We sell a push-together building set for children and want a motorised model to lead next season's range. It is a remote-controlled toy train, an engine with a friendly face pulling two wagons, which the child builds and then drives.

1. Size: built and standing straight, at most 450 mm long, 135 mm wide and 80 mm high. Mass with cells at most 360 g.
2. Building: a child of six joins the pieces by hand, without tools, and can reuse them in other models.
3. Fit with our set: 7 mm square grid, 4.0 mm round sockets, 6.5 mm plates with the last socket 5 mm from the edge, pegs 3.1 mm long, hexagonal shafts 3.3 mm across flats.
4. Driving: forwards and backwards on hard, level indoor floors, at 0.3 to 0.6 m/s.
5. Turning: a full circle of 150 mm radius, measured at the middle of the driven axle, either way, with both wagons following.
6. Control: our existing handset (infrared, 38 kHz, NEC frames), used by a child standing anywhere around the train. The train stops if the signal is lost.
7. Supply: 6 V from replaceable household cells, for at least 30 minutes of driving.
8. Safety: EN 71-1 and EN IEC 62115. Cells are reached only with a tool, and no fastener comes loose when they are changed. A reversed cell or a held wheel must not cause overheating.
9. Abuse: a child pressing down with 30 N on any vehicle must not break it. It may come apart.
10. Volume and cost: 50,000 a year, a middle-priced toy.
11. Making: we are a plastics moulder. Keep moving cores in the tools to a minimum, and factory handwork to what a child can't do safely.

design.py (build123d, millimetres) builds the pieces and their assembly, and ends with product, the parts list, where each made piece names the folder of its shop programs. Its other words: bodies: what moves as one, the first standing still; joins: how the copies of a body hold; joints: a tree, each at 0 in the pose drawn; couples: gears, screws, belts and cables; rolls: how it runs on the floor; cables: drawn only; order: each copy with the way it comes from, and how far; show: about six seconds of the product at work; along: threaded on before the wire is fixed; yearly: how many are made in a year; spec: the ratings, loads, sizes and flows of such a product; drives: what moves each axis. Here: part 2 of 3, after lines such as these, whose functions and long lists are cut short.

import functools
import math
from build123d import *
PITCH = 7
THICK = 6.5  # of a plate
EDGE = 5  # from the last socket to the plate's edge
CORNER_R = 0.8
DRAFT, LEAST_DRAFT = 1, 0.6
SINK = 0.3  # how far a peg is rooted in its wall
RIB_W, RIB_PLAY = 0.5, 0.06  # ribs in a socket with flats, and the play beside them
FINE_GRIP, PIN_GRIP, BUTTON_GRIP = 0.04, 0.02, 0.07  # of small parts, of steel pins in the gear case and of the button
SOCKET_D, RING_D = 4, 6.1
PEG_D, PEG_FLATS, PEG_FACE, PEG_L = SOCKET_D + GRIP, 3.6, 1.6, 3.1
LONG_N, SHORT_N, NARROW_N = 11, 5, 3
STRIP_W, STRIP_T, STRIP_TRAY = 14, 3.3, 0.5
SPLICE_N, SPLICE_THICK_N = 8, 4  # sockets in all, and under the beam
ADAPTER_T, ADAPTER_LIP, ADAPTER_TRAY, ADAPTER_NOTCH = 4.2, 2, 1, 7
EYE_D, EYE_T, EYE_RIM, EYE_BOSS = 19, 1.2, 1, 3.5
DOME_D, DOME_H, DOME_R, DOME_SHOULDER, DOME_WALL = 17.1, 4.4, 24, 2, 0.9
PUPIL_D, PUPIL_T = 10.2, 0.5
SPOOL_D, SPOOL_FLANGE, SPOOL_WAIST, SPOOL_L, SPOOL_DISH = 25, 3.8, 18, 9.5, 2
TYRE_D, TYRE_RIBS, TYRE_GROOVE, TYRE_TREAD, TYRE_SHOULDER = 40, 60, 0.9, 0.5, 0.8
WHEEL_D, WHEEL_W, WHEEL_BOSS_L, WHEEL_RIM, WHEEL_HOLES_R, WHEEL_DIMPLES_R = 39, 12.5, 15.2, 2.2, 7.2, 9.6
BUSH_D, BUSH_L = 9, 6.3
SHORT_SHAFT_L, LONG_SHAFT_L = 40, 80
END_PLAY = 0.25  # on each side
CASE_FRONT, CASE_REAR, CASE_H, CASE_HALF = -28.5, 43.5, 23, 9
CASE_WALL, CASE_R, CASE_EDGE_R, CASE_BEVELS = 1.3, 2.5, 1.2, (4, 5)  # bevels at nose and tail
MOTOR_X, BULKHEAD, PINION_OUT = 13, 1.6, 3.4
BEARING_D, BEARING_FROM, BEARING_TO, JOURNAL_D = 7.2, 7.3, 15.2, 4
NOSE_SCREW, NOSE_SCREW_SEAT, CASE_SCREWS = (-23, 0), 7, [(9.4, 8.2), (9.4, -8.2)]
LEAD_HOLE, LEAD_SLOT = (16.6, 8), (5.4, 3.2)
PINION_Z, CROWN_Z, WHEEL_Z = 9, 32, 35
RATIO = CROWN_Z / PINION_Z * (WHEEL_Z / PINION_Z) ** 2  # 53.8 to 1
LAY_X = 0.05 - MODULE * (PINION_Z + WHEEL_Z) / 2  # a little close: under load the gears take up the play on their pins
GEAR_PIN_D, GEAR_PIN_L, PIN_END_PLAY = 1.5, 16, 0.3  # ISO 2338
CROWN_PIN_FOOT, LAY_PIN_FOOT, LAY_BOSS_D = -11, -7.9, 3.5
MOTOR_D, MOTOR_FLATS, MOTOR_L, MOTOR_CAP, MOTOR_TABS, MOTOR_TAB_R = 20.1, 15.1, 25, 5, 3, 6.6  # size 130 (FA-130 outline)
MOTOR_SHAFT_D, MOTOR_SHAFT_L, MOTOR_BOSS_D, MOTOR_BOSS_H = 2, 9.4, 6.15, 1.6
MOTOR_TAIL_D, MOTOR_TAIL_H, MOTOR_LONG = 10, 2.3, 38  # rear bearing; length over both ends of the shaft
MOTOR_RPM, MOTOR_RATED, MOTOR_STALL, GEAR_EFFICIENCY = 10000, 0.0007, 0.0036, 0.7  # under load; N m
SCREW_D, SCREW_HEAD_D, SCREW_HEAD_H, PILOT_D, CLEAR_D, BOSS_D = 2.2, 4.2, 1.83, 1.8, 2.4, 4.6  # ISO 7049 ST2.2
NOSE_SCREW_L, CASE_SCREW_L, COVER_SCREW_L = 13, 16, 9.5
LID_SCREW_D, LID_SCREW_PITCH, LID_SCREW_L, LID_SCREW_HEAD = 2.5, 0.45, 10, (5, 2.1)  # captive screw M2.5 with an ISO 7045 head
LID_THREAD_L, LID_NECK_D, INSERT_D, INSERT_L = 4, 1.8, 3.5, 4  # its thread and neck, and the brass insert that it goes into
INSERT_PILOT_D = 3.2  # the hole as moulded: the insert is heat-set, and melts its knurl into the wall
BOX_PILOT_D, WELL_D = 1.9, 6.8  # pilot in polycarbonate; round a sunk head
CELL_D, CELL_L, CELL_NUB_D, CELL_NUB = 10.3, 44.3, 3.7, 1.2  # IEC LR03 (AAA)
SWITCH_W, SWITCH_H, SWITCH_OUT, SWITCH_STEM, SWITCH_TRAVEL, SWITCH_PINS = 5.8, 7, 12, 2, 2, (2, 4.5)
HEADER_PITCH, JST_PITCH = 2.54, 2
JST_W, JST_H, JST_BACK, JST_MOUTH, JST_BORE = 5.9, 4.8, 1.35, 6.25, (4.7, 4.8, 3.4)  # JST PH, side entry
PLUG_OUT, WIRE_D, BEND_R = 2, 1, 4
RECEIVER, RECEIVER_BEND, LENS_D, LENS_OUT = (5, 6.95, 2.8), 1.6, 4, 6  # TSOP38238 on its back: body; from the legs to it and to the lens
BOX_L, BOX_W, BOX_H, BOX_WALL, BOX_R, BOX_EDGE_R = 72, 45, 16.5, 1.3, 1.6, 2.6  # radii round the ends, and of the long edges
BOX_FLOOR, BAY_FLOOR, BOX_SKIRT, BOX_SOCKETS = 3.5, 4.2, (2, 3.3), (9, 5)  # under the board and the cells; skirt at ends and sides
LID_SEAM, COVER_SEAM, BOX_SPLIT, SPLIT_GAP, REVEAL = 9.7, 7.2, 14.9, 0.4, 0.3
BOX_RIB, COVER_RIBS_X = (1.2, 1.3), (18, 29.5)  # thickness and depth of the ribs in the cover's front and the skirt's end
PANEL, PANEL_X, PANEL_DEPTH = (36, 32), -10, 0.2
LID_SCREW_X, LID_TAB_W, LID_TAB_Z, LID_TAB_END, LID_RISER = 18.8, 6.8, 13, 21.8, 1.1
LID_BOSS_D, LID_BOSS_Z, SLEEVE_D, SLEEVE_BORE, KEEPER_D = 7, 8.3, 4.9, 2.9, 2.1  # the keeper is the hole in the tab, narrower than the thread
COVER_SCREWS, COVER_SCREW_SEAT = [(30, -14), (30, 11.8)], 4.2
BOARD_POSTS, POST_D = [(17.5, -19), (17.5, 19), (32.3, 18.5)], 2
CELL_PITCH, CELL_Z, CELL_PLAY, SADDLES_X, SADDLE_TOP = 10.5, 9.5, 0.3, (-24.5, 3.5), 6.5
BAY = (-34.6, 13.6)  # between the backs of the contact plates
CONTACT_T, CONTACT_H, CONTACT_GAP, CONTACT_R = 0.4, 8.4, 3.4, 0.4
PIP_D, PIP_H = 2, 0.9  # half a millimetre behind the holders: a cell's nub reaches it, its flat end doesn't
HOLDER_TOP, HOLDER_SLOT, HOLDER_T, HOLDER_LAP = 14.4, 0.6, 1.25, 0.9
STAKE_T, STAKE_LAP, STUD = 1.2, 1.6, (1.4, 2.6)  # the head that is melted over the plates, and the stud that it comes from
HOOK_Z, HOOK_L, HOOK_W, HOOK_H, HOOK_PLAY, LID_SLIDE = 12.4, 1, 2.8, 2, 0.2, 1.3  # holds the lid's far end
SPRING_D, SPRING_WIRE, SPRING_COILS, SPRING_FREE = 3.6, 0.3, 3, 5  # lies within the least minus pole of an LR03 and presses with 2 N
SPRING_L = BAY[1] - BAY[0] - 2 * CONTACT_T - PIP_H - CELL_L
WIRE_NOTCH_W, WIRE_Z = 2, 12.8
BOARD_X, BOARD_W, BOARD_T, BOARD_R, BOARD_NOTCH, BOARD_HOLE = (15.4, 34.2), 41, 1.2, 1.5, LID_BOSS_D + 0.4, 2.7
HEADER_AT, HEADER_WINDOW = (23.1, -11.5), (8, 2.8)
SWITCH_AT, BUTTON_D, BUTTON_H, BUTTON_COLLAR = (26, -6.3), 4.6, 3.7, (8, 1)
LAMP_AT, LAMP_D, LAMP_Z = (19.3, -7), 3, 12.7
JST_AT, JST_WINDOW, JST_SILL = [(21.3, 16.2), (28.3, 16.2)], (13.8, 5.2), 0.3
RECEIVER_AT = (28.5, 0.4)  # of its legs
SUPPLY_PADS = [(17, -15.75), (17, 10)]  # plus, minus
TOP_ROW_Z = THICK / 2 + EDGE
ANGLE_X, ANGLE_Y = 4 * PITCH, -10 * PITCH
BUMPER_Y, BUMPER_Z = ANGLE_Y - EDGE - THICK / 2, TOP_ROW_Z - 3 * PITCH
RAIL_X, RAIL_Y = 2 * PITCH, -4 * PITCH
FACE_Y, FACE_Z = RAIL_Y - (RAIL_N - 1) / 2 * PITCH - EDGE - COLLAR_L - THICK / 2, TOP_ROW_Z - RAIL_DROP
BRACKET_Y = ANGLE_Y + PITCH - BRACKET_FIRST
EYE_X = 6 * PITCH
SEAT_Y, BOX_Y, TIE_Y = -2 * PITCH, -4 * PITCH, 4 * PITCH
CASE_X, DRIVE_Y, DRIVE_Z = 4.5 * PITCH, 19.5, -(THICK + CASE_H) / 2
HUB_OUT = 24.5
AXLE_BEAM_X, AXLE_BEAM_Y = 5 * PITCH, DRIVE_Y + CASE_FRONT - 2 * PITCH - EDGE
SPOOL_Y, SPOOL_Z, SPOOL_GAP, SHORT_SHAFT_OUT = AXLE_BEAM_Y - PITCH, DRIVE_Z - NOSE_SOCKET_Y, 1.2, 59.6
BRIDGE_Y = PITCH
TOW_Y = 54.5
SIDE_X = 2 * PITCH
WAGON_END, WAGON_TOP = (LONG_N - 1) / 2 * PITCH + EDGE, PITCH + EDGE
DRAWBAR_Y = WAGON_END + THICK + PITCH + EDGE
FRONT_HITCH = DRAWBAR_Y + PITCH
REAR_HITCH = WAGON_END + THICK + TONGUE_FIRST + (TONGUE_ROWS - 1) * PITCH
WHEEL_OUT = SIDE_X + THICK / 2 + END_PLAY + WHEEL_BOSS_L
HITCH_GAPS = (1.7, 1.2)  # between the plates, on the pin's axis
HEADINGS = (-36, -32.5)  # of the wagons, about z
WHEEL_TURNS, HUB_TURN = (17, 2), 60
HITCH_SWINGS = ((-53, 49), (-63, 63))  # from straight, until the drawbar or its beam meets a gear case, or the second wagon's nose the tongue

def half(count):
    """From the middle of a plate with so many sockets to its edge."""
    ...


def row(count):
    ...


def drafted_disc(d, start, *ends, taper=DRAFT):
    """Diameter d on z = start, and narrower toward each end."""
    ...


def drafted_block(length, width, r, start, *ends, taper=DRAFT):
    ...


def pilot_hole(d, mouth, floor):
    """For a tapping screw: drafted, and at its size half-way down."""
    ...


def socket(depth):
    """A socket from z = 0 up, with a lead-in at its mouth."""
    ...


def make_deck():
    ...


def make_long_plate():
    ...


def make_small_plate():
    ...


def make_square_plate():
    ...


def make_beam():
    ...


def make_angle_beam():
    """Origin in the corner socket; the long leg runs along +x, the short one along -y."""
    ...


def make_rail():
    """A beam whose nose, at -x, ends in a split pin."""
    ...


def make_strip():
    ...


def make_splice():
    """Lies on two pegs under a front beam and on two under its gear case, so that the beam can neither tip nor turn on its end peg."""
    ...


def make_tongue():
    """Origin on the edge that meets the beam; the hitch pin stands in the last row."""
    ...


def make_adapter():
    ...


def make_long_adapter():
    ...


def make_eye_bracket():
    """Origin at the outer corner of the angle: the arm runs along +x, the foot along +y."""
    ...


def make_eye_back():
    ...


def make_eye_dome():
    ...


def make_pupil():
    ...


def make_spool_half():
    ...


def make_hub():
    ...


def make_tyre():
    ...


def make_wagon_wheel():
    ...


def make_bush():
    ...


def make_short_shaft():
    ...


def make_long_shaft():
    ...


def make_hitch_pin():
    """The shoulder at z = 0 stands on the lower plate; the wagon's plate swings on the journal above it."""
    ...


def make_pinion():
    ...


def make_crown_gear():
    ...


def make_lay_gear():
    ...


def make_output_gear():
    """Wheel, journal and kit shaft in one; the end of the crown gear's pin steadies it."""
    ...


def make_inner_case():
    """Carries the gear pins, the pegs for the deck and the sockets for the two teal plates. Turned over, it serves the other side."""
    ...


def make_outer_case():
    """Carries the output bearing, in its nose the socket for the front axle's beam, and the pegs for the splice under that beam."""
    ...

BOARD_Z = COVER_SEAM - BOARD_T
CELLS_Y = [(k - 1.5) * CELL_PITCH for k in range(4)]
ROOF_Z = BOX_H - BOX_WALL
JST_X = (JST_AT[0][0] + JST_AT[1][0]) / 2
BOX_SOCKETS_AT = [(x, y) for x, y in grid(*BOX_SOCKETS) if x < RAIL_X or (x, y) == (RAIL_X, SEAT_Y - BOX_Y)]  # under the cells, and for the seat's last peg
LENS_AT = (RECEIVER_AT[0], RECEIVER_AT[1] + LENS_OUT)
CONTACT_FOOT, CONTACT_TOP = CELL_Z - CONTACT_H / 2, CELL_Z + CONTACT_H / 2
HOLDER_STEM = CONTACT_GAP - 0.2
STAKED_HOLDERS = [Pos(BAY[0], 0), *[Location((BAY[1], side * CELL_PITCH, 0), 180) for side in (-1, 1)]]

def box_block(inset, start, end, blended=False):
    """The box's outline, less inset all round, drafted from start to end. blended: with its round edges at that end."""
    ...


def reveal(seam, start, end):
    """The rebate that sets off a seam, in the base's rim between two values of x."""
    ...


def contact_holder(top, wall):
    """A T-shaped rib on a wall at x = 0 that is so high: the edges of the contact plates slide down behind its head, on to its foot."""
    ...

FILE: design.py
@functools.cache
def bare_base():
    """The base up to the tops of its contact holders."""
    inner_w, skirt_l, skirt_w = BOX_W - 2 * BOX_WALL, BOX_L - 2 * BOX_SKIRT[0], BOX_W - 2 * BOX_SKIRT[1]
    with BuildPart() as base:
        add(box_block(0, COVER_SEAM, 0, blended=True))
        add(box_block(0, COVER_SEAM, LID_SEAM))
        with Locations((BOX_SPLIT, 0, COVER_SEAM)):
            Box(BOX_L, 2 * BOX_W, BOX_H, align=(Align.MIN, Align.CENTER, Align.MIN), mode=Mode.SUBTRACT)
        add([reveal(LID_SEAM, -BOX_L, BOX_SPLIT), reveal(COVER_SEAM, BOX_SPLIT, BOX_L)], mode=Mode.SUBTRACT)
        # room and hollow underside; the floor lies higher under the cells, where it closes the kit sockets
        with BuildPart(mode=Mode.SUBTRACT):
            add(box_block(BOX_WALL, LID_SEAM, BOX_FLOOR))
            add(drafted_block(skirt_l, skirt_w, CORNER_R, 0, BAY_FLOOR - BOX_WALL, taper=LEAST_DRAFT))
            for floor, side in ((BAY_FLOOR, Align.MAX), (BOX_FLOOR, Align.MIN)):
                with Locations((BOX_SPLIT if side == Align.MAX else BAY[1], 0, floor)):
                    Box(BOX_L, BOX_W, BOX_WALL, align=(side, Align.CENTER, Align.MAX), mode=Mode.SUBTRACT)
        with Locations(*[(skirt_l / 2, y) for y in row(BOX_SOCKETS[1])]):
            add(drafted_block(2 * BOX_RIB[1], BOX_RIB[0], 0, BOX_FLOOR - BOX_WALL, 0, taper=LEAST_DRAFT))
        # wall between cells and board, holders, hook and saddles
        with Locations(((BAY[1] + BOX_SPLIT) / 2, 0)):
            add(drafted_block(BOX_SPLIT - BAY[1], inner_w + 1, 0, BOX_FLOOR, LID_SEAM, taper=LEAST_DRAFT))
        with BuildPart():
            with Locations(((BAY[1] + BOX_SPLIT) / 2, 0)):
                add(drafted_block(BOX_SPLIT - BAY[1], BOX_W, 0, BOX_FLOOR, BOX_H, taper=LEAST_DRAFT))
            add(box_block(BOX_WALL + 0.2, BOX_FLOOR, ROOF_Z - 0.2, blended=True), mode=Mode.INTERSECT)
        with Locations(*[(BAY[1], y, WIRE_Z - WIRE_D) for y in (CELLS_Y[0], CELLS_Y[-1])]):
            Box(4 * BOX_WALL, WIRE_NOTCH_W, BOX_H, align=(Align.CENTER, Align.CENTER, Align.MIN), mode=Mode.SUBTRACT)
        with Locations((BAY[1], 0, LID_TAB_Z - 0.2)):  # the lid's tab slides through here
            Box(4 * BOX_WALL, LID_TAB_W + 0.4, BOX_H, align=(Align.CENTER, Align.CENTER, Align.MIN), mode=Mode.SUBTRACT)
        for holder, wall in zip(STAKED_HOLDERS, (LID_SEAM, HOLDER_TOP, HOLDER_TOP)):
            add(holder * contact_holder(HOLDER_TOP, wall))
        with BuildPart():  # half a holder in each corner
            with Locations(*[Location((x, side * 2 * CELL_PITCH, 0), turn) for x, turn in zip(BAY, (0, 180)) for side in (-1, 1)]):
                add(contact_holder(LID_SEAM - REVEAL, LID_SEAM - REVEAL))
            add(box_block(BOX_WALL / 2, LID_SEAM, 0), mode=Mode.INTERSECT)
        with Locations((BAY[0] - HOOK_L, 0, HOOK_Z)):
            Box(HOOK_L + HOLDER_SLOT, HOOK_W, HOOK_H, align=(Align.MIN, Align.CENTER, Align.MIN))
        for x in SADDLES_X:
            with BuildSketch(Plane.YZ.offset(x)):
                with Locations((0, BAY_FLOOR - SINK)):
                    Rectangle(inner_w + 1, SADDLE_TOP - BAY_FLOOR + SINK, align=(Align.CENTER, Align.MIN))
                with Locations(*[(y, CELL_Z + CELL_PLAY / 2) for y in CELLS_Y]):
                    Circle((CELL_D + CELL_PLAY) / 2, mode=Mode.SUBTRACT)
            extrude(amount=HOLDER_T / 2, both=True)
        # sill under the motor sockets, bosses and blind kit sockets
        with Locations((JST_X, BOX_W / 2, COVER_SEAM)):
            Box(JST_WINDOW[0], 4 * BOX_WALL, 2 * JST_SILL, mode=Mode.SUBTRACT)
        with Locations((LID_SCREW_X, 0)):
            add(drafted_disc(LID_BOSS_D, BOX_FLOOR, LID_BOSS_Z, taper=LEAST_DRAFT))
        with Locations((BOX_SPLIT + 1, 0)):
            add(drafted_block(2 + 2 * SINK, SLEEVE_D, 0, BOX_FLOOR, LID_BOSS_Z, taper=LEAST_DRAFT))
        with Locations((LID_SCREW_X, 0, BOX_FLOOR)):
            Cylinder(INSERT_PILOT_D / 2, BOX_H, align=(Align.CENTER, Align.CENTER, Align.MIN), mode=Mode.SUBTRACT)
        with Locations(*BOARD_POSTS):
            add(drafted_disc(POST_D, BOX_FLOOR, BOARD_Z))
        with Locations(*COVER_SCREWS):
            add(drafted_disc(WELL_D, BOX_FLOOR, BOARD_Z))
            add(drafted_disc(WELL_D, BOX_FLOOR, 0))
            add(drafted_disc(BOSS_D + 0.1, 0, COVER_SCREW_SEAT), mode=Mode.SUBTRACT)
            Cylinder(CLEAR_D / 2, 2 * BOARD_Z, mode=Mode.SUBTRACT)
        with Locations(*BOX_SOCKETS_AT):
            add(drafted_disc(RING_D, BAY_FLOOR - BOX_WALL, 0, BAY_FLOOR, taper=LEAST_DRAFT))
            add(socket(PEG_L + 0.1), mode=Mode.SUBTRACT)
    return base.part


def make_box_base():
    """With the contact plates in their slots, the top of each tall holder is melted down over their edges"""
    with BuildPart() as base:
        add(bare_base())
        with Locations(*[holder * Pos(0, 0, CONTACT_TOP) for holder in STAKED_HOLDERS]):
            Box(STAKE_T, HOLDER_STEM + 2 * STAKE_LAP, HOLDER_TOP - CONTACT_TOP, align=(Align.MIN, Align.CENTER, Align.MIN))
    return base.part


def base_blank():
    """The base as moulded: a stud on each tall holder holds the plastic for its head."""
    height = (make_box_base().volume - bare_base().volume) / len(STAKED_HOLDERS) / math.prod(STUD)
    with BuildPart() as base:
        add(bare_base())
        with Locations(*[holder * Pos((HOLDER_SLOT + HOLDER_T) / 2, 0, HOLDER_TOP) for holder in STAKED_HOLDERS]):
            Box(*STUD, height, align=(Align.CENTER, Align.CENTER, Align.MIN))
    return base.part


def box_top(seam, start, end):
    """The length of the box's upper shell between two values of x."""
    with BuildPart() as shell:
        add(box_block(0, seam, BOX_H, blended=True))
        add(box_block(BOX_WALL, seam, ROOF_Z, blended=True), mode=Mode.SUBTRACT)
        with Locations(((start + end) / 2, 0)):
            add(drafted_block(end - start, 2 * BOX_W, 0, seam, 2 * BOX_H, taper=LEAST_DRAFT), mode=Mode.INTERSECT)
    return shell.part


def make_box_lid():
    riser = BOX_SPLIT + 0.1
    with BuildPart() as lid:
        add(box_top(LID_SEAM, -BOX_L, BOX_SPLIT - SPLIT_GAP / 2))
        with Locations((PANEL_X, 0, BOX_H)):
            Box(*PANEL, 2 * PANEL_DEPTH, mode=Mode.SUBTRACT)
        with Locations(*[(x, 0) for x in SADDLES_X]):  # ribs over the cells
            add(drafted_block(HOLDER_T, 3 * CELL_PITCH + 4, 0, ROOF_Z, CELL_Z + CELL_D / 2 + CELL_PLAY))
        with Locations((-BOX_L / 2, 0, HOOK_Z + HOOK_H / 2)):  # window for the hook
            Box(3 * BOX_WALL, HOOK_W + 2 * HOOK_PLAY, HOOK_H + 2 * HOOK_PLAY, mode=Mode.SUBTRACT)
        with BuildSketch(Plane.XZ):  # stepped tab for the screw
            Polygon((BAY[1], ROOF_Z), (riser, ROOF_Z), (riser + 0.05, LID_TAB_Z), (LID_TAB_END, LID_TAB_Z), (LID_TAB_END, LID_TAB_Z + BOX_WALL),
                    (riser + LID_RISER + 0.05, LID_TAB_Z + BOX_WALL), (riser + LID_RISER, BOX_H), (BAY[1], BOX_H), align=None)
        extrude(amount=LID_TAB_W / 2, both=True)
        # The screw is driven through the keeper once, in the factory. Undone, its thread draws back into the sleeve and stops under the tab
        with Locations((LID_SCREW_X, 0)):
            add(drafted_disc(SLEEVE_D, LID_TAB_Z, LID_BOSS_Z, taper=LEAST_DRAFT))
            add(drafted_disc(SLEEVE_BORE, LID_BOSS_Z, LID_TAB_Z, taper=LEAST_DRAFT), mode=Mode.SUBTRACT)
            Cylinder(KEEPER_D / 2, 2 * BOX_H, mode=Mode.SUBTRACT)
    return lid.part


COVER_WINDOWS = [(HEADER_AT[0], -1, *HEADER_WINDOW), (JST_X, 1, *JST_WINDOW)]  # x, side, width, height


def make_box_cover():
    with BuildPart() as cover:
        add(box_top(COVER_SEAM, BOX_SPLIT + SPLIT_GAP / 2, BOX_L))
        with Locations(SWITCH_AT):
            add(drafted_disc(BUTTON_COLLAR[0], BOX_H, BOX_H + BUTTON_COLLAR[1], taper=15))
            Cylinder(BUTTON_D / 2 + 0.3, 3 * BOX_H, mode=Mode.SUBTRACT)
        with Locations(LAMP_AT):
            Cylinder(LAMP_D / 2 + 0.1, 3 * BOX_H, mode=Mode.SUBTRACT)
        with Locations(LENS_AT):  # the infrared receiver looks up through here
            Cylinder(LENS_D / 2 + 0.2, 3 * BOX_H, mode=Mode.SUBTRACT)
        with Locations(*[(x, BOX_WALL + (BOX_RIB[1] - SINK - BOX_W) / 2) for x in COVER_RIBS_X]):  # they hold the board's edge down
            add(drafted_block(BOX_RIB[0], BOX_RIB[1] + SINK, 0, ROOF_Z, COVER_SEAM, taper=LEAST_DRAFT))
        Box(2 * (LID_TAB_END + 0.2), LID_TAB_W + 0.4, 3 * BOX_H, mode=Mode.SUBTRACT)
        for x, side, width, height in COVER_WINDOWS:
            with Locations((x, side * BOX_W / 2)):
                add(drafted_block(width, 4 * BOX_WALL, 0, COVER_SEAM, COVER_SEAM + height, taper=DRAFT), mode=Mode.SUBTRACT)
        with Locations(*COVER_SCREWS):
            add(drafted_disc(BOSS_D + 0.1, ROOF_Z, COVER_SEAM, taper=LEAST_DRAFT))
            add(pilot_hole(BOX_PILOT_D, COVER_SEAM, ROOF_Z - 0.3), mode=Mode.SUBTRACT)
    return cover.part


def make_button():
    with BuildPart() as button:
        add(drafted_disc(BUTTON_D, 0, BUTTON_H))
        fillet(button.edges().sort_by(Axis.Z)[-1], 0.4)
        with BuildSketch():  # only the four ribs grip the switch's stem
            Rectangle(SWITCH_STEM + RIB_PLAY, SWITCH_STEM + RIB_PLAY)
            with PolarLocations((SWITCH_STEM - BUTTON_GRIP) / 2, 4):
                Rectangle(RIB_W, RIB_W, align=(Align.MIN, Align.CENTER), mode=Mode.SUBTRACT)
        extrude(amount=BUTTON_H - 1, mode=Mode.SUBTRACT)
    return button.part


def contact_width(cells):
    return cells * CELL_PITCH - CONTACT_GAP


CONTACTS = {"bridge": (2, [CELL_PITCH / 2]), "plus": (1, [0]), "minus": (1, [])}  # cells that it spans, and where it has a pip for a plus pole


def contact_plate(cells, pips):
    with BuildPart() as plate:
        with BuildSketch():
            RectangleRounded(contact_width(cells), CONTACT_H, CONTACT_R)
        extrude(amount=CONTACT_T)
        for x in pips:
            for z, mode in ((CONTACT_T, Mode.ADD), (0, Mode.SUBTRACT)):
                with Locations((x, 0, z)):
                    Cone(PIP_D / 2 + PIP_H, PIP_D / 2, PIP_H, align=(Align.CENTER, Align.CENTER, Align.MIN), mode=mode)
    return plate.part


def make_bridge_contact():
    return contact_plate(*CONTACTS["bridge"])


def make_plus_contact():
    return contact_plate(*CONTACTS["plus"])


def make_minus_contact():
    return contact_plate(*CONTACTS["minus"])


def make_cell_spring():
    with BuildPart() as spring:
        with BuildSketch():
            Circle(SPRING_D / 2)
            Circle(SPRING_D / 2 - SPRING_WIRE, mode=Mode.SUBTRACT)
        extrude(amount=SPRING_L)
    return spring.part


def pin_row(at, count, pitch):
    return [(at[0] + (k - (count - 1) / 2) * pitch, at[1]) for k in range(count)]


SWITCH_HOLES = [at for side in (-1, 1) for at in pin_row((SWITCH_AT[0], SWITCH_AT[1] + side * SWITCH_PINS[1] / 2), 3, SWITCH_PINS[0])]
SWITCH_DRILL = 0.9
BOARD_DRILLS = [(BOARD_HOLE, COVER_SCREWS), (SWITCH_DRILL, SWITCH_HOLES), (0.9, pin_row(LAMP_AT, 2, HEADER_PITCH)), (1, pin_row(HEADER_AT, 3, HEADER_PITCH)),
                (0.75, [at for jst in JST_AT for at in pin_row(jst, 2, JST_PITCH)]), (0.9, pin_row(RECEIVER_AT, 3, HEADER_PITCH)), (0.85, SUPPLY_PADS)]


def board_outline():
    with BuildSketch() as outline:
        with Locations((sum(BOARD_X) / 2, 0)):
            RectangleRounded(BOARD_X[1] - BOARD_X[0], BOARD_W, BOARD_R)
        SlotCenterToCenter(2 * LID_SCREW_X, BOARD_NOTCH, mode=Mode.SUBTRACT)  # round the lid's boss
    return outline.sketch


def make_board():
    with BuildPart() as board:
        extrude(board_outline(), BOARD_T)
        for d, places in BOARD_DRILLS:
            with Locations(*places):
                Cylinder(d / 2, 4 * BOARD_T, mode=Mode.SUBTRACT)
    return board.part


# ======== Bought parts ========
UP = (Align.CENTER, Align.CENTER, Align.MIN)
DOWN = (Align.CENTER, Align.CENTER, Align.MAX)
LEG = BOARD_T + 1  # of a part, below the board's top


def make_motor():
    with BuildPart() as motor:
        for less, top, length in ((0, 0, MOTOR_L - MOTOR_CAP), (1, MOTOR_CAP - MOTOR_L, MOTOR_CAP)):  # can, end cap
            with BuildSketch(Plane.XY.offset(top)):
                Circle((MOTOR_D - less) / 2)
                Rectangle(MOTOR_D + 1, MOTOR_FLATS - less, mode=Mode.INTERSECT)
            extrude(amount=-length)
        fillet(motor.faces().sort_by(Axis.Z)[-1].edges(), 0.9)
        Cylinder(MOTOR_BOSS_D / 2, MOTOR_BOSS_H, align=UP)
        Cylinder(MOTOR_SHAFT_D / 2 + 0.02, 2 * MOTOR_BOSS_H + 2, mode=Mode.SUBTRACT)
        with Locations((0, 0, -MOTOR_L)):
            Cylinder(MOTOR_TAIL_D / 2, MOTOR_TAIL_H, align=DOWN)
            Cylinder(MOTOR_SHAFT_D / 2, MOTOR_LONG - MOTOR_SHAFT_L - MOTOR_L, align=DOWN)  # the shaft's rear end is drawn with the can
            with GridLocations(2 * MOTOR_TAB_R, 0, 2, 1):
                Box(0.4, 2, MOTOR_TABS, align=DOWN)
    return motor.part


def make_motor_shaft():  # its knurl is drawn plain
    with BuildPart() as shaft:
        with Locations((0, 0, MOTOR_SHAFT_L)):
            Cylinder(MOTOR_SHAFT_D / 2, MOTOR_SHAFT_L + MOTOR_BOSS_H + 0.9, align=DOWN)
        chamfer(shaft.edges().group_by(Axis.Z)[-1], 0.2)
    return shaft.part


def make_capacitor():
    """Its leads are bent round the motor's tail to the two tabs."""
    top = MOTOR_TAIL_D / 2 + 1.2
    with BuildPart() as capacitor:
        with BuildLine() as leads:
            FilletPolyline((MOTOR_TAB_R, 1), (MOTOR_TAB_R, top), (-MOTOR_TAB_R, top), (-MOTOR_TAB_R, 1), radius=2)
        with BuildSketch(Plane((MOTOR_TAB_R, 1, 0), z_dir=(0, 1, 0))):
            Circle(0.25)
        sweep(path=leads.line)
        with Locations((0, top)):
            Cylinder(0.9, 3.5, rotation=(0, 90, 0))
    return capacitor.part


def make_lead_relief():
    """A bead of hot-melt glue: it fills the slot round the motor's leads, so that a pull doesn't reach the tabs."""
    with BuildPart() as bead:
        with BuildSketch():
            SlotOverall(*[size + 1 for size in LEAD_SLOT])
        extrude(amount=-0.8)
        fillet(bead.faces().sort_by(Axis.Z)[0].edges(), 0.6)
        with BuildSketch():
            SlotOverall(*LEAD_SLOT)
        extrude(amount=CASE_WALL)
    return bead.part


def make_gear_pin():
    with BuildPart() as pin:
        Cylinder(GEAR_PIN_D / 2, GEAR_PIN_L, align=UP)
        chamfer(pin.edges().filter_by(GeomType.CIRCLE), 0.15)
    return pin.part


def tapping_screw(length):
    with BuildPart() as screw:
        Cylinder(SCREW_HEAD_D / 2, SCREW_HEAD_H, align=UP)
        fillet(screw.edges().sort_by(Axis.Z)[-1], 0.8)
        with Locations((0, 0, SCREW_HEAD_H)):
            with PolarLocations(0, 2, 0, 180):
                Box(2.2, 0.5, 2, mode=Mode.SUBTRACT)
        Cylinder(SCREW_D / 2, length, align=DOWN)
        chamfer(screw.edges().sort_by(Axis.Z)[0], 1.76, 0.9, reference=screw.faces().filter_by(GeomType.CYLINDER).sort_by(Axis.Z)[0])
    return screw.part


def make_lid_screw():
    head_d, head_h = LID_SCREW_HEAD
    with BuildPart() as screw:
        Cylinder(head_d / 2, head_h, align=UP)
        fillet(screw.edges().sort_by(Axis.Z)[-1], 1)
        with Locations((0, 0, head_h)):
            with PolarLocations(0, 2, 0, 180):
                Box(2.8, 0.6, 2.4, mode=Mode.SUBTRACT)
        Cylinder(LID_NECK_D / 2, LID_SCREW_L, align=DOWN)
        with Locations((0, 0, -LID_SCREW_L)):
            Cylinder(LID_SCREW_D / 2, LID_THREAD_L, align=UP)
        chamfer(screw.edges().sort_by(Axis.Z)[0], 0.3)
    return screw.part


def make_insert():
    with BuildPart() as insert:
        Cylinder(INSERT_D / 2, INSERT_L, align=DOWN)
        Cylinder(LID_SCREW_D / 2, INSERT_L, align=DOWN, mode=Mode.SUBTRACT)
    return insert.part


def make_cell():
    with BuildPart() as cell:
        Cylinder(CELL_D / 2, CELL_L - CELL_NUB, align=UP)
        fillet(cell.edges().filter_by(GeomType.CIRCLE), 0.5)
        Cylinder(CELL_NUB_D / 2, CELL_L, align=UP)
    return cell.part


def make_switch():
    with BuildPart() as body:
        Box(SWITCH_W, SWITCH_W, SWITCH_H, align=UP)
        chamfer(body.faces().sort_by(Axis.Z)[-1].edges(), 0.3)
        with Locations((0, 0, SWITCH_H)):
            Box(SWITCH_STEM + 0.2, SWITCH_STEM + 0.2, 3, mode=Mode.SUBTRACT)
        with Locations((0, 0, SWITCH_H - 0.7)):
            Box(SWITCH_STEM + 1.2, SWITCH_STEM + 1.2, SWITCH_TRAVEL + 1.1, align=DOWN, mode=Mode.SUBTRACT)
        with GridLocations(*SWITCH_PINS, 3, 2):
            Box(0.6, 0.3, LEG, align=DOWN)
    return body.part


def make_switch_stem():
    with BuildPart() as stem:
        with Locations((0, 0, SWITCH_H - 1.75)):
            Box(SWITCH_STEM + 1, SWITCH_STEM + 1, 1, align=UP)
            Box(SWITCH_STEM, SWITCH_STEM, SWITCH_OUT - SWITCH_H + 1.75, align=UP)
    return stem.part


def make_lamp():
    """Origin on the board; it stands on its legs."""
    flange = LAMP_Z - COVER_SEAM
    with BuildPart() as lamp:
        with Locations((0, 0, flange)):
            Cylinder(LAMP_D / 2, 5.2, align=UP)
            fillet(lamp.edges().sort_by(Axis.Z)[-1], LAMP_D / 2 - 0.1)
            Cylinder(LAMP_D / 2 + 0.4, 1, align=UP)
            with GridLocations(HEADER_PITCH, 0, 2, 1):
                Box(0.5, 0.5, flange + LEG, align=DOWN)
    return lamp.part


def make_receiver():
    """Origin on the board. Its legs are bent so that it lies on its back, with the lens level with the roof, above cells, switch and sockets."""
    face = BOX_H - COVER_SEAM - LENS_D / 2
    legs = face - RECEIVER[2] / 2
    with BuildPart() as receiver:
        with Locations((0, RECEIVER_BEND, face)):
            Box(*RECEIVER, align=(Align.CENTER, Align.MIN, Align.MAX))
        with Locations((0, LENS_OUT, face)):
            Sphere(LENS_D / 2, arc_size1=0, align=UP)
        with Locations(*[(x, 0, legs) for x, _ in pin_row((0, 0), 3, HEADER_PITCH)]):
            Box(0.5, 0.4, legs + LEG, align=DOWN)
            with Locations((0, -0.2, 0)):
                Box(0.5, RECEIVER_BEND + 0.4, 0.4, align=(Align.CENTER, Align.MIN, Align.CENTER))
    return receiver.part


def make_header():
    """Three right-angle pins that point along -y."""
    with BuildPart() as header:
        with Locations((0, -1.5, 0)):
            Box(3 * HEADER_PITCH, HEADER_PITCH, HEADER_PITCH, align=(Align.CENTER, Align.MAX, Align.MIN))
        with Locations(*[(x, 0, HEADER_PITCH / 2) for x, _ in pin_row((0, 0), 3, HEADER_PITCH)]):
            Box(0.64, 0.64, LEG + HEADER_PITCH / 2, align=DOWN)
            with Locations((0, 0.32, 0)):
                Box(0.64, 10.36, 0.64, align=(Align.CENTER, Align.MAX, Align.CENTER))
    return header.part


def plug_nose(grow):
    """What of a JST PH plug lies in its socket, with the key on top."""
    width, depth, height = JST_BORE
    with BuildPart() as nose:
        with Locations((0, JST_MOUTH - depth / 2, JST_H / 2)):
            Box(width + grow, depth, height + grow)
            Box(1.2, depth, JST_H / 2, align=UP)
    return nose.part


def make_motor_socket():
    with BuildPart() as housing:
        with Locations((0, -JST_BACK, 0)):
            Box(JST_W, JST_BACK + JST_MOUTH, JST_H, align=(Align.CENTER, Align.MIN, Align.MIN))
        add(plug_nose(0), mode=Mode.SUBTRACT)
        with GridLocations(JST_PITCH, 0, 2, 1):
            Box(0.5, 0.5, LEG, align=DOWN)
    return housing.part


def make_motor_plug():
    with BuildPart() as plug:
        add(plug_nose(FINE_GRIP))
        with Locations((0, JST_MOUTH, JST_H / 2)):
            Box(JST_W - 0.1, PLUG_OUT, JST_H - 0.4, align=(Align.CENTER, Align.MIN, Align.CENTER))
    return plug.part


# ======== Where the pieces stand ========
X, Y, Z = Vector(1, 0, 0), Vector(0, 1, 0), Vector(0, 0, 1)
SIDES = (1, -1)  # the train's left, toward +x, then its right


def seat(at, x=X, z=Z):
    """The place of a piece whose own x and z point these ways."""
    return Plane(at, x_dir=x, z_dir=z).location


def point(frame, *at):
    return list((frame * Pos(*at)).position)


def way(frame, direction):
    return list((frame * Pos(direction)).position - frame.position)


def slope(run, step, rise):
    """The angle at which a point so far along and so far up stands higher by rise."""
    return math.degrees(math.asin(rise / math.hypot(run, step)) - math.atan2(step, run))


# All eight wheels stand on the floor: the locomotive leans forward, and each wagon's nose lies over the plate ahead.
LEAN = slope(DRIVE_Y - SPOOL_Y, DRIVE_Z - SPOOL_Z, (TYRE_D - SPOOL_D) / 2)
LOCO = Pos(0, 0, TYRE_D / 2) * Rot(LEAN, 0, 0) * Pos(0, -DRIVE_Y, -DRIVE_Z)
FRONT_ROWS, REAR_ROWS = (0, -PITCH), (-PITCH, 0)  # heights of the beams on the first and second wagon


def hitched(pin, k):
    """The hitch point on a pin, and the place of the wagon that hangs on it."""
    hitch = point(pin, 0, 0, HITCH_GAPS[k] + THICK / 2)
    nose_up = slope(FRONT_HITCH, FRONT_ROWS[k] + PITCH, hitch[2] - WHEEL_D / 2)
    return hitch, Pos(*hitch) * Rot(0, 0, HEADINGS[k]) * Rot(-nose_up, 0, 0) * Pos(0, FRONT_HITCH, -FRONT_ROWS[k])


PIN_1 = LOCO * Pos(0, TOW_Y + 2 * PITCH, DRIVE_Z + THICK / 2)
HITCH_1, WAGON_1 = hitched(PIN_1, 0)
PIN_2 = WAGON_1 * Pos(0, REAR_HITCH, REAR_ROWS[0] + STRIP_T / 2)
HITCH_2, WAGON_2 = hitched(PIN_2, 1)
WAGONS = (WAGON_1, WAGON_2)
AXLES = [wagon * seat((0, 0, -PITCH), Y, X) * Rot(0, 0, turn) for wagon, turn in zip(WAGONS, WHEEL_TURNS)]
CASES = [LOCO * seat((side * CASE_X, DRIVE_Y, DRIVE_Z), Y, side * X) for side in SIDES]
MOTORS = [case * seat((MOTOR_X, 0, 0), Y, -X) for case in CASES]
SPOOLS = [LOCO * seat((side * AXLE_BEAM_X, SPOOL_Y, SPOOL_Z), Y, side * X) for side in SIDES]
EYES = [LOCO * seat((side * EYE_X, BRACKET_Y - EYE_BOSS, TOP_ROW_Z), X, -Y) for side in SIDES]
BOX = LOCO * Pos(0, BOX_Y, TOP_ROW_Z + EDGE + ADAPTER_T)
BEAM_FACE = THICK / 2 + END_PLAY
CELL_WAYS = (1, -1, 1, -1)  # the way along x that each cell's plus points
MINUS_X = {1: BAY[0] + CONTACT_T, -1: BAY[1] - CONTACT_T}

if __name__ == "__main__":
    long_plate, small_plate, square_plate, beam = make_long_plate(), make_small_plate(), make_square_plate(), make_beam()
    angle_beam, rail, strip, short_adapter, bracket = make_angle_beam(), make_rail(), make_strip(), make_adapter(), make_eye_bracket()
    eye_back, dome, pupil = make_eye_back(), make_eye_dome(), make_pupil()
    spool_half, short_shaft, hub, tyre = make_spool_half(), make_short_shaft(), make_hub(), make_tyre()
    wagon_wheel, bush, long_shaft, hitch_pin = make_wagon_wheel(), make_bush(), make_long_shaft(), make_hitch_pin()
    inner_case, outer_case, motor, motor_shaft, capacitor = make_inner_case(), make_outer_case(), make_motor(), make_motor_shaft(), make_capacitor()
    pinion, crown_gear, lay_gear, output_gear = make_pinion(), make_crown_gear(), make_lay_gear(), make_output_gear()
    nose_screw, case_screw, cover_screw = tapping_screw(NOSE_SCREW_L), tapping_screw(CASE_SCREW_L), tapping_screw(COVER_SCREW_L)
    gear_pin, lead_relief, bridge_contact, cell_spring, cell = make_gear_pin(), make_lead_relief(), make_bridge_contact(), make_cell_spring(), make_cell()
    motor_socket, motor_plug, splice = make_motor_socket(), make_motor_plug(), make_splice()
    assembly = Compound(children=[
        LOCO * make_deck(),  # Deck-1
        *[LOCO * seat((side * ANGLE_X, ANGLE_Y, TOP_ROW_Z), Y, X) * angle_beam for side in SIDES],  # Angle beam
        *[LOCO * seat((side * RAIL_X, RAIL_Y, TOP_ROW_Z), Y, X) * rail for side in SIDES],  # Rail
        LOCO * seat((0, BUMPER_Y, BUMPER_Z), X, -Y) * long_plate,  # Long plate-1
        LOCO * seat((0, FACE_Y, FACE_Z), X, -Y) * small_plate,  # Small plate-1
        *[LOCO * Pos(0, y, z + half(NARROW_N) + STRIP_T / 2) * strip for y, z in ((BUMPER_Y, BUMPER_Z), (FACE_Y, FACE_Z))],  # Strip
        LOCO * seat((0, BUMPER_Y - THICK / 2 - ADAPTER_T, BUMPER_Z), X, Y) * short_adapter,  # Red adapter-1
        LOCO * Pos(0, SEAT_Y, TOP_ROW_Z + EDGE) * short_adapter,  # Mint adapter-1
        LOCO * seat((0, TIE_Y, THICK / 2 + ADAPTER_T), X, -Z) * make_long_adapter(),  # Long adapter-1
        *[LOCO * seat((side * (ANGLE_X + THICK / 2), BRACKET_Y, TOP_ROW_Z), side * X, side * Z) * bracket for side in SIDES],  # Eye bracket
        *[eye * eye_back for eye in EYES],  # Eye back
        *[eye * Pos(0, (PUPIL_D - DOME_D) / 2 + DOME_WALL + 0.05, EYE_T) * pupil for eye in EYES],  # Pupil
        *[eye * Pos(0, 0, EYE_T) * dome for eye in EYES],  # Eye dome
        LOCO * Pos(0, BRIDGE_Y, DRIVE_Z + PITCH) * square_plate,  # Teal square plate-1
        LOCO * seat((0, TOW_Y, DRIVE_Z), Y) * square_plate,  # Teal square plate-2
        *[LOCO * seat((side * AXLE_BEAM_X, AXLE_BEAM_Y, SPOOL_Z), Y, X) * beam for side in SIDES],  # Beam
        *[LOCO * seat((side * AXLE_BEAM_X, SPOOL_Y + row(SPLICE_N)[-1], SPOOL_Z - EDGE - STRIP_T), Y) * splice for side in SIDES],  # Splice
        *[spool * Pos(0, 0, SHORT_SHAFT_OUT - AXLE_BEAM_X - SHORT_SHAFT_L) * short_shaft for spool in SPOOLS],  # Short shaft
        *[spool * seat((0, 0, THICK / 2 + SPOOL_GAP + out), X, z) * spool_half for spool in SPOOLS for out, z in ((0, -Z), (2 * SPOOL_L, Z))],  # Spool half
        *[spool * Pos(0, 0, -BEAM_FACE - k * BUSH_L) * bush for spool in SPOOLS for k in range(2)],  # Grey bush
        *[case * inner_case for case in CASES],  # Inner case
        *[case * outer_case for case in CASES],  # Outer case
        *[case * Pos(*NOSE_SCREW, NOSE_SCREW_SEAT) * nose_screw for case in CASES],  # Nose screw
        *[case * Pos(x, y, CASE_HALF) * case_screw for case in CASES for x, y in CASE_SCREWS],  # Case screw
        *[place * motor for place in MOTORS],  # Motor
        *[place * motor_shaft for place in MOTORS],  # Motor shaft
        *[place * seat((0, 0, -MOTOR_L - MOTOR_TABS / 2 - 0.1), -X) * capacitor for place in MOTORS],  # Capacitor
        *[case * Pos(LEAD_HOLE[0], side * LEAD_HOLE[1], -CASE_HALF) * lead_relief for case, side in zip(CASES, SIDES)],  # Lead relief
        *[place * seat((0, 0, PINION_OUT), Y) * pinion for place in MOTORS],  # Pinion
        *[case * Pos(0, 0, CROWN_PIN_FOOT) * gear_pin for case in CASES],  # Crown pin
        *[case * Pos(LAY_X, 0, LAY_PIN_FOOT) * gear_pin for case in CASES],  # Lay pin
        *[case * crown_gear for case in CASES],  # Crown gear
        *[case * Pos(LAY_X, 0, 0) * lay_gear for case in CASES],  # Lay gear
        *[case * output_gear for case in CASES],  # Output gear
        *[case * Location((0, 0, HUB_OUT), HUB_TURN) * hub for case in CASES],  # Hub
        *[case * Pos(0, 0, HUB_OUT) * tyre for case in CASES],  # Tyre
        BOX * make_box_base(),  # Box base-1
        BOX * make_box_lid(),  # Box lid-1
        BOX * make_box_cover(),  # Box cover-1
        BOX * Pos(LID_SCREW_X, 0, LID_TAB_Z + BOX_WALL) * make_lid_screw(),  # Lid screw-1
        BOX * Pos(LID_SCREW_X, 0, LID_BOSS_Z) * make_insert(),  # Insert-1
        *[BOX * seat((x, y, COVER_SCREW_SEAT), X, -Z) * cover_screw for x, y in COVER_SCREWS],  # Cover screw
        *[BOX * seat((x, y, CELL_Z), Y, z) * bridge_contact for x, y, z in ((BAY[0], -CELL_PITCH, X), (BAY[1], 0, -X), (BAY[0], CELL_PITCH, X))],  # Bridge contact
        BOX * seat((BAY[1], CELLS_Y[0], CELL_Z), Y, -X) * make_plus_contact(),  # Plus contact-1
        BOX * seat((BAY[1], CELLS_Y[-1], CELL_Z), Y, -X) * make_minus_contact(),  # Minus contact-1
        *[BOX * seat((MINUS_X[plus], y, CELL_Z), Y, plus * X) * cell_spring for y, plus in zip(CELLS_Y, CELL_WAYS)],  # Cell spring
        *[BOX * seat((MINUS_X[plus] + plus * SPRING_L, y, CELL_Z), Y, plus * X) * cell for y, plus in zip(CELLS_Y, CELL_WAYS)],  # Cell
        BOX * Pos(0, 0, BOARD_Z) * make_board(),  # Board-1
        BOX * Pos(*SWITCH_AT, COVER_SEAM) * make_switch(),  # Switch-1
        BOX * Pos(*SWITCH_AT, COVER_SEAM) * make_switch_stem(),  # Switch stem-1
        BOX * Pos(*SWITCH_AT, COVER_SEAM + SWITCH_OUT + 1 - BUTTON_H) * make_button(),  # Button-1
        BOX * Pos(*LAMP_AT, COVER_SEAM) * make_lamp(),  # Lamp-1
        BOX * Pos(*RECEIVER_AT, COVER_SEAM) * make_receiver(),  # Receiver-1
        BOX * Pos(*HEADER_AT, COVER_SEAM) * make_header(),  # Header-1
        *[BOX * Pos(*at, COVER_SEAM) * motor_socket for at in JST_AT[::-1]],  # Motor socket
        *[BOX * Pos(*at, COVER_SEAM) * motor_plug for at in JST_AT[::-1]],  # Motor plug
        *[wagon * seat((side * SIDE_X, 0, 0), end * Y, end * X) * long_plate for wagon, end in zip(WAGONS, (1, -1)) for side in SIDES],  # Long plate
        *[wagon * Pos(0, 0, WAGON_TOP + THICK / 2) * square_plate for wagon in WAGONS],  # Red square plate
        *[wagon * seat((0, end * n * PITCH, up * WAGON_TOP), X, up * Z) * short_adapter for wagon in WAGONS for up, n in ((1, 4), (-1, 5)) for end in (-1, 1)],  # Red adapter
        *[wagon * seat((0, -WAGON_END - THICK / 2, z), X, Y) * beam for wagon, z in zip(WAGONS, FRONT_ROWS)],  # Beam
        *[wagon * seat((0, WAGON_END + THICK / 2, z), X, end * Y) * beam for wagon, z, end in zip(WAGONS, REAR_ROWS, (1, -1))],  # Beam
        *[wagon * seat((0, -DRAWBAR_Y, z), X, -Z) * small_plate for wagon, z in zip(WAGONS, FRONT_ROWS)],  # Small plate

        WAGON_1 * Pos(0, WAGON_END + THICK, REAR_ROWS[0]) * make_tongue(),  # Tongue-1
        *[axle * Pos(0, 0, -LONG_SHAFT_L / 2) * long_shaft for axle in AXLES],  # Long shaft
        *[axle * seat((0, 0, side * WHEEL_OUT), X, side * Z) * wagon_wheel for axle in AXLES for side in SIDES],  # Wagon wheel
        *[axle * seat((0, 0, side * (WHEEL_OUT + BUSH_L)), X, side * Z) * bush for axle in AXLES for side in SIDES],  # Bush
        *[pin * hitch_pin for pin in (PIN_1, PIN_2)],  # Hitch pin
        *[pin * seat((0, 0, -plate - BUSH_L), X, -Z) * bush for pin, plate in ((PIN_1, THICK), (PIN_2, STRIP_T))],  # Bush
    ])


# ======== The product ========
BLUE, TEAL, MINT, GREEN, RED, DARK_RED = "#1680dc plastic", "#2cbcc8 plastic", "#48d6cc plastic", "#2ea83c plastic", "#f03a2a plastic", "#d0101e plastic"
GREY, LIGHT_GREY, WHITE, BLACK, MAGENTA, SMOKED = "#85898c plastic", "#cdced0 plastic", "#f6f6f6 plastic", "#131315 plastic", "#c81888 plastic", "#46342c clear"
POM, MOTOR_NAME, SWITCH_NAME = "acetal (POM)", "small brushed DC motor 130, 6 V, 12500 rpm, knurled shaft", "PCB latching push switch 5.8 x 5.8, 30 V 0.1 A, long stem"


def made(folder, finish, material="ABS", **more):
    return {"folder": folder, "material": material, "finish": finish, **more}


def bought(name, finish, material, grams):
    return {"bought": name, "finish": finish, "material": material, "grams": grams}


PIECES = {
    "Deck": made("deck", GREY), "Angle beam": made("angle_beam", BLUE), "Rail": made("rail", MAGENTA), "Beam": made("beam", BLUE),
    "Long plate": made("long_plate", TEAL), "Small plate": made("small_plate", GREEN),
    "Teal square plate": made("square_plate", TEAL), "Red square plate": made("square_plate", RED),
    "Strip": made("strip", WHITE), "Tongue": made("tongue", GREEN), "Splice": made("splice", LIGHT_GREY),
    "Red adapter": made("adapter", RED), "Mint adapter": made("adapter", MINT), "Long adapter": made("long_adapter", MINT),
    "Eye bracket": made("eye_bracket", BLUE), "Eye back": made("eye_back", WHITE, "PS"), "Eye dome": made("eye_dome", "clear", "PS"),
    "Pupil": made("pupil", BLACK, "PP", rattles=True),
    "Spool half": made("spool_half", LIGHT_GREY), "Grey bush": made("bush", LIGHT_GREY), "Bush": made("bush", DARK_RED),
    "Short shaft": made("short_shaft", "steel", "steel"), "Long shaft": made("long_shaft", "steel", "steel"), "Hitch pin": made("hitch_pin", BLACK),
    "Hub": made("hub", "#e2e2e4 plastic"), "Tyre": made("tyre", "black rubber", "TPE"), "Wagon wheel": made("wagon_wheel", DARK_RED),
    "Inner case": made("inner_case", BLACK), "Outer case": made("outer_case", BLACK),
    "Pinion": made("pinion", WHITE, POM), "Crown gear": made("crown_gear", WHITE, "PA6"),
    "Lay gear": made("lay_gear", WHITE, POM), "Output gear": made("output_gear", WHITE, "PA6"),
    "Box base": made("box_base", SMOKED, "PC", set=True), "Box lid": made("box_lid", SMOKED, "PC"), "Box cover": made("box_cover", SMOKED, "PC"),
    "Button": made("button", SMOKED, "PC"),
    "Bridge contact": made("bridge_contact", "nickel", "brass C260"), "Plus contact": made("plus_contact", "nickel", "brass C260"),
    "Minus contact": made("minus_contact", "nickel", "brass C260"), "Cell spring": made("cell_spring", "nickel", "spring steel"),
    "Board": made("board", "#c02018 plastic", "FR4"),
    "Motor": bought(MOTOR_NAME, "zinc steel", "steel", 16.6), "Motor shaft": bought(MOTOR_NAME, "steel", "steel", 0.25),
    "Capacitor": bought("axial ceramic capacitor 100 nF 50 V", "#d8a020 plastic", "ceramic", 0.1),
    "Lead relief": bought("hot-melt glue, EVA resin", "clear", "resin", 0.04),
    "Crown pin": {"bought": f"ISO2338 {GEAR_PIN_D}x{GEAR_PIN_L}"}, "Lay pin": {"bought": f"ISO2338 {GEAR_PIN_D}x{GEAR_PIN_L}"},
    "Nose screw": {"bought": f"TAPPING {SCREW_D}x{NOSE_SCREW_L}", "finish": "blackened steel"},
    "Case screw": {"bought": f"TAPPING {SCREW_D}x{CASE_SCREW_L}", "finish": "blackened steel"},
    "Cover screw": {"bought": f"TAPPING {SCREW_D}x{COVER_SCREW_L}"}, "Insert": {"bought": f"INSERT M{LID_SCREW_D}x{INSERT_L}"},
    "Lid screw": {**bought(f"captive pan head screw M{LID_SCREW_D} x {LID_SCREW_L}, necked, cross recess, 8.8", "zinc steel", "steel", 0.5),
                  "threads": [{"male": True, "d": LID_SCREW_D, "pitch": LID_SCREW_PITCH, "from": [0, 0, LID_THREAD_L - LID_SCREW_L], "to": [0, 0, -LID_SCREW_L]}]},
    "Cell": {"bought": "CELL AAA", "grams": 11.5},
    "Switch": bought(SWITCH_NAME, "black plastic", "pa66", 0.4), "Switch stem": bought(SWITCH_NAME, BLUE, "pom", 0.05),
    "Lamp": bought("red LED 3 mm, 2 V 20 mA, long legs", "#d01818 plastic", "epoxy", 0.15),
    "Receiver": bought("infrared receiver TSOP38238, 38 kHz, legs bent", "black plastic", "epoxy", 0.3),
    "Header": bought("pin header 1x3, 2.54 mm, right angle", "brass", "pbt", 0.2),
    "Motor socket": bought("JST PH socket S2B-PH-K, 2 A", "white plastic", "pa66", 0.2),
    "Motor plug": bought("JST PH plug PHR-2, 2 A", "black plastic", "pa66", 0.1),
}


def copies(name, *numbers):
    return [f"{name}-{n}" for n in numbers]


def put(names, frame, direction, travel=30):
    return {"put": names, "from": way(frame, direction), "travel": travel}


def pressed(one, others):
    return [[one, other, "press"] for other in others]


def hinge(name, on, moves, place, **more):
    return {"name": name, "type": "hinge", "on": on, "moves": moves, "at": point(place, 0, 0, 0), "axis": way(place, Z), **more}


BODIES = {"locomotive": ["Deck-1"], "button": ["Switch stem-1", "Button-1"]}
JOINTS = [{"name": "switch", "type": "slide", "on": "locomotive", "moves": "button", "at": point(BOX, *SWITCH_AT, BOX_H), "axis": way(BOX, -Z),
           "range": [0, SWITCH_TRAVEL], "holds_by": ["Switch stem-1", "Switch-1"]}]
COUPLES, DRIVES, ORDER = [], [], []
JOINS = [
    *pressed("Deck-1", [*copies("Angle beam", 1, 2), *copies("Rail", 1, 2), *copies("Inner case", 1, 2), *copies("Outer case", 1, 2), "Long adapter-1"]),
    *pressed("Long plate-1", [*copies("Angle beam", 1, 2), "Strip-1", "Red adapter-1"]),
    *pressed("Small plate-1", [*copies("Rail", 1, 2), "Strip-2"]),
    *pressed("Mint adapter-1", [*copies("Rail", 1, 2), "Box base-1"]),
    *pressed("Button-1", ["Switch stem-1"]), *pressed("Box base-1", ["Insert-1"]),
    *[["Box base-1", plate, "stake"] for plate in (*copies("Bridge contact", 1, 2, 3), "Plus contact-1", "Minus contact-1")],
    *[["Board-1", part, "solder"] for part in ("Switch-1", "Lamp-1", "Receiver-1", "Header-1", *copies("Motor socket", 1, 2))],
    *[[f"Cell spring-{n}", plate, "solder"] for n, plate in enumerate([*copies("Bridge contact", 1, 2, 3), "Minus contact-1"], 1)],
]

for n, name, case, spool in zip((1, 2), ("left", "right"), CASES, SPOOLS):
    halves, bushes = copies("Spool half", 2 * n - 1, 2 * n), copies("Grey bush", 2 * n - 1, 2 * n)
    BODIES |= {f"{name} wheel": [f"Output gear-{n}", f"Hub-{n}", f"Tyre-{n}"], f"{name} lay gear": [f"Lay gear-{n}"], f"{name} crown gear": [f"Crown gear-{n}"],
               f"{name} rotor": [f"Motor shaft-{n}", f"Pinion-{n}"], f"{name} spool": [f"Short shaft-{n}", *halves, *bushes]}
    JOINTS += [hinge(f"{name} {part}", "locomotive", f"{name} {part}", place)
               for part, place in (("wheel", case * Pos(0, 0, BEARING_TO - 3)), ("lay gear", case * Pos(LAY_X, 0, 0)), ("crown gear", case), ("rotor", MOTORS[n - 1]), ("spool", spool))]
    COUPLES += [{"follows": f"{name} lay gear", "drive": f"{name} wheel", "ratio": -WHEEL_Z / PINION_Z, "between": [f"Lay gear-{n}", f"Output gear-{n}"]},
                {"follows": f"{name} crown gear", "drive": f"{name} lay gear", "ratio": -WHEEL_Z / PINION_Z, "between": [f"Crown gear-{n}", f"Lay gear-{n}"]},
                {"follows": f"{name} rotor", "drive": f"{name} crown gear", "ratio": -CROWN_Z / PINION_Z, "between": [f"Pinion-{n}", f"Crown gear-{n}"]}]
    DRIVES += [{"joint": f"{name} wheel", "by": [f"Motor-{n}", f"Motor shaft-{n}"], "rated": MOTOR_RATED * RATIO * GEAR_EFFICIENCY,
                "peak": MOTOR_STALL * RATIO * GEAR_EFFICIENCY, "speed": MOTOR_RPM / RATIO * 6}]
    JOINS += [*pressed(f"Inner case-{n}", [f"Crown pin-{n}", f"Lay pin-{n}", *copies("Teal square plate", 1, 2)]),
              *pressed(f"Outer case-{n}", [f"Beam-{n}", f"Splice-{n}"]), *pressed(f"Beam-{n}", [f"Splice-{n}"]),
              *pressed(f"Motor shaft-{n}", [f"Pinion-{n}"]), [f"Motor-{n}", f"Capacitor-{n}", "solder"],
              *pressed(f"Hub-{n}", [f"Output gear-{n}", f"Tyre-{n}"]), *pressed(f"Short shaft-{n}", halves + bushes),
              *pressed(f"Eye bracket-{n}", [f"Angle beam-{n}", f"Eye back-{n}"]), [f"Eye back-{n}", f"Eye dome-{n}", "weld"],
              [f"Inner case-{n}", f"Lead relief-{n}", "glue"],
              *pressed(f"Motor socket-{n}", [f"Motor plug-{n}"])]  # a plug is held by its contacts and a friction ramp
    ORDER += [
        {"group": f"{name} motor", "steps": [
            {"put": [f"Motor-{n}", f"Motor shaft-{n}"]}, put([f"Pinion-{n}"], case, -X), put([f"Capacitor-{n}"], case, X)]},
        {"group": f"{name} gear motor", "steps": [
            {"put": [f"Inner case-{n}"]}, put([f"Crown pin-{n}", f"Lay pin-{n}"], case, Z),
            *[put([part], case, Z) for part in (f"Crown gear-{n}", f"@{name} motor", f"Lay gear-{n}", f"Output gear-{n}")],
            put([f"Outer case-{n}"], case, Z, 40), put([f"Nose screw-{n}", *copies("Case screw", 2 * n - 1, 2 * n)], case, Z, 40),
            {"put": [f"Lead relief-{n}"], "in_place": "poured"}]},
        {"group": f"{name} wheel", "steps": [{"put": [f"Hub-{n}"]}, put([f"Tyre-{n}"], case, Z)]},
        {"group": f"{name} eye", "steps": [{"put": [f"Eye back-{n}"]}, put([f"Pupil-{n}"], LOCO, -Y), put([f"Eye dome-{n}"], LOCO, -Y)]},
    ]

ORDER += [
    {"group": "board", "steps": [
        {"put": ["Board-1"]}, put(["Switch-1", "Switch stem-1"], BOX, Z), put(["Lamp-1", "Receiver-1", "Header-1", *copies("Motor socket", 1, 2)], BOX, Z)]},
    *[{"group": f"contact {n}", "steps": [{"put": [plate]}, put([f"Cell spring-{n}"], BOX, plus * X)]}
      for n, plate, plus in zip((1, 2, 3, 4), [*copies("Bridge contact", 1, 2, 3), "Minus contact-1"], CELL_WAYS)],
    {"group": "control box", "steps": [
        {"put": ["Box base-1"]},
        *[put([part], BOX, Z) for part in ("Insert-1", "@contact 1", "@contact 2", "@contact 3", "@contact 4", "Plus contact-1", "@board", "Box cover-1")],
        put(copies("Cover screw", 1, 2), BOX, -Z), *[put([part], BOX, Z) for part in ("Button-1", *copies("Cell", 1, 2, 3, 4))],
        {"put": ["Box lid-1"], "path": [way(BOX, -LID_SLIDE * X), way(BOX, 30 * Z)]}, put(["Lid screw-1"], BOX, Z)]},
    {"put": ["@right gear motor"]}, put(copies("Teal square plate", 1, 2), LOCO, X), put(["@left gear motor"], LOCO, X),
    put(["Deck-1"], LOCO, Z), put(copies("Beam", 1, 2), LOCO, -Y, 50), put(copies("Splice", 1, 2), LOCO, -Z),
]
for n, name, spool in zip((1, 2), ("left", "right"), SPOOLS):
    ORDER += [put([f"Short shaft-{n}"], spool, Z, 50), *[put([part], spool, -Z, 16) for part in copies("Grey bush", 2 * n - 1, 2 * n)],
              *[put([part], spool, Z) for part in (*copies("Spool half", 2 * n - 1, 2 * n), f"@{name} wheel")]]
ORDER += [
    put([*copies("Angle beam", 1, 2), *copies("Rail", 1, 2), "Long adapter-1"], LOCO, Z, 50),
    put(["Small plate-1"], LOCO, -Y, 40), put(["Long plate-1"], LOCO, -Y), put(["Red adapter-1"], LOCO, -Y), put([*copies("Strip", 1, 2), "Mint adapter-1"], LOCO, Z),
    put(["Eye bracket-1"], LOCO, X), put(["Eye bracket-2"], LOCO, -X), put(["@left eye"], LOCO, -Y), put(["@right eye"], LOCO, -Y),
    put(["@control box"], LOCO, Z), put(copies("Motor plug", 1, 2), LOCO, Y),
]

for n, name, ahead, wagon, pin, hitch, lower in zip((1, 2), ("first", "second"), ("locomotive", "first wagon"), WAGONS, (PIN_1, PIN_2), (HITCH_1, HITCH_2), ("Teal square plate-2", "Tongue-1")):
    walls, roof, wheels, bushes = copies("Long plate", 2 * n, 2 * n + 1), f"Red square plate-{n}", copies("Wagon wheel", 2 * n - 1, 2 * n), copies("Bush", 2 * n - 1, 2 * n)
    upper_ties, lower_ties = copies("Red adapter", 4 * n - 2, 4 * n - 1), copies("Red adapter", 4 * n, 4 * n + 1)
    nose, tail, drawbar, shaft = f"Beam-{n + 2}", f"Beam-{n + 4}", f"Small plate-{n + 1}", f"Long shaft-{n}"
    tongue = ["Tongue-1"] if n == 1 else []
    turned = HEADINGS[n - 1] - (0, *HEADINGS)[n - 1]
    BODIES |= {f"{name} wagon": [*walls, roof, *upper_ties, *lower_ties, nose, tail, drawbar, *tongue], f"{name} axle": [shaft, *wheels, *bushes]}
    BODIES[ahead] += [f"Hitch pin-{n}", f"Bush-{n + 4}"]
    # On its loose pin a wagon also pitches and rolls a little, and its drawbar bears on the plate below
    JOINTS += [hinge(f"{name} hitch", ahead, f"{name} wagon", Pos(*hitch), range=[swing - turned for swing in HITCH_SWINGS[n - 1]], slack=True),
               hinge(f"{name} axle", f"{name} wagon", f"{name} axle", AXLES[n - 1])]
    JOINS += [*[join for wall in walls for join in pressed(wall, [roof, *upper_ties, *lower_ties, nose, tail])], *pressed(nose, [drawbar]), *pressed(tail, tongue),
              *pressed(shaft, wheels + bushes), *pressed(f"Hitch pin-{n}", [lower, f"Bush-{n + 4}"])]
    ORDER += [
        {"group": f"{name} wagon", "steps": [
            {"put": [roof]}, put(walls, wagon, -Z), put(upper_ties, wagon, Z), put(lower_ties, wagon, -Z), put([nose], wagon, -Y), put([drawbar], wagon, -Y),
            *[put([part], wagon, Y) for part in (tail, *tongue)], put([shaft], wagon, X, 70),
            *[put([part], wagon, side * X) for parts in (wheels, bushes) for part, side in zip(parts, SIDES)]]},
        put([f"@{name} wagon"], pin, Z, 60), put([f"Hitch pin-{n}"], pin, Z), put([f"Bush-{n + 4}"], pin, -Z, 15),
    ]


def wire(finish, *stations):
    """stations: (frame, point, direction), all on the locomotive."""
    return {"d": WIRE_D, "finish": finish, "through": [["locomotive", point(frame, *at), way(frame, Vector(heading).normalized())] for frame, at, heading in stations]}


def supply_lead(finish, y, pad):
    """From an end contact, over the notch in the wall, down to its pad."""
    reach, aside, drop = pad[0] - BAY[1], pad[1] - y, COVER_SEAM - WIRE_Z
    turn = Vector(0, aside, drop / 3 if aside else drop).normalized()
    return wire(finish, (BOX, (BAY[1], y, WIRE_Z), X), (BOX, Vector(pad[0], y, WIRE_Z) + turn * reach, turn), (BOX, (*pad, COVER_SEAM), -Z))
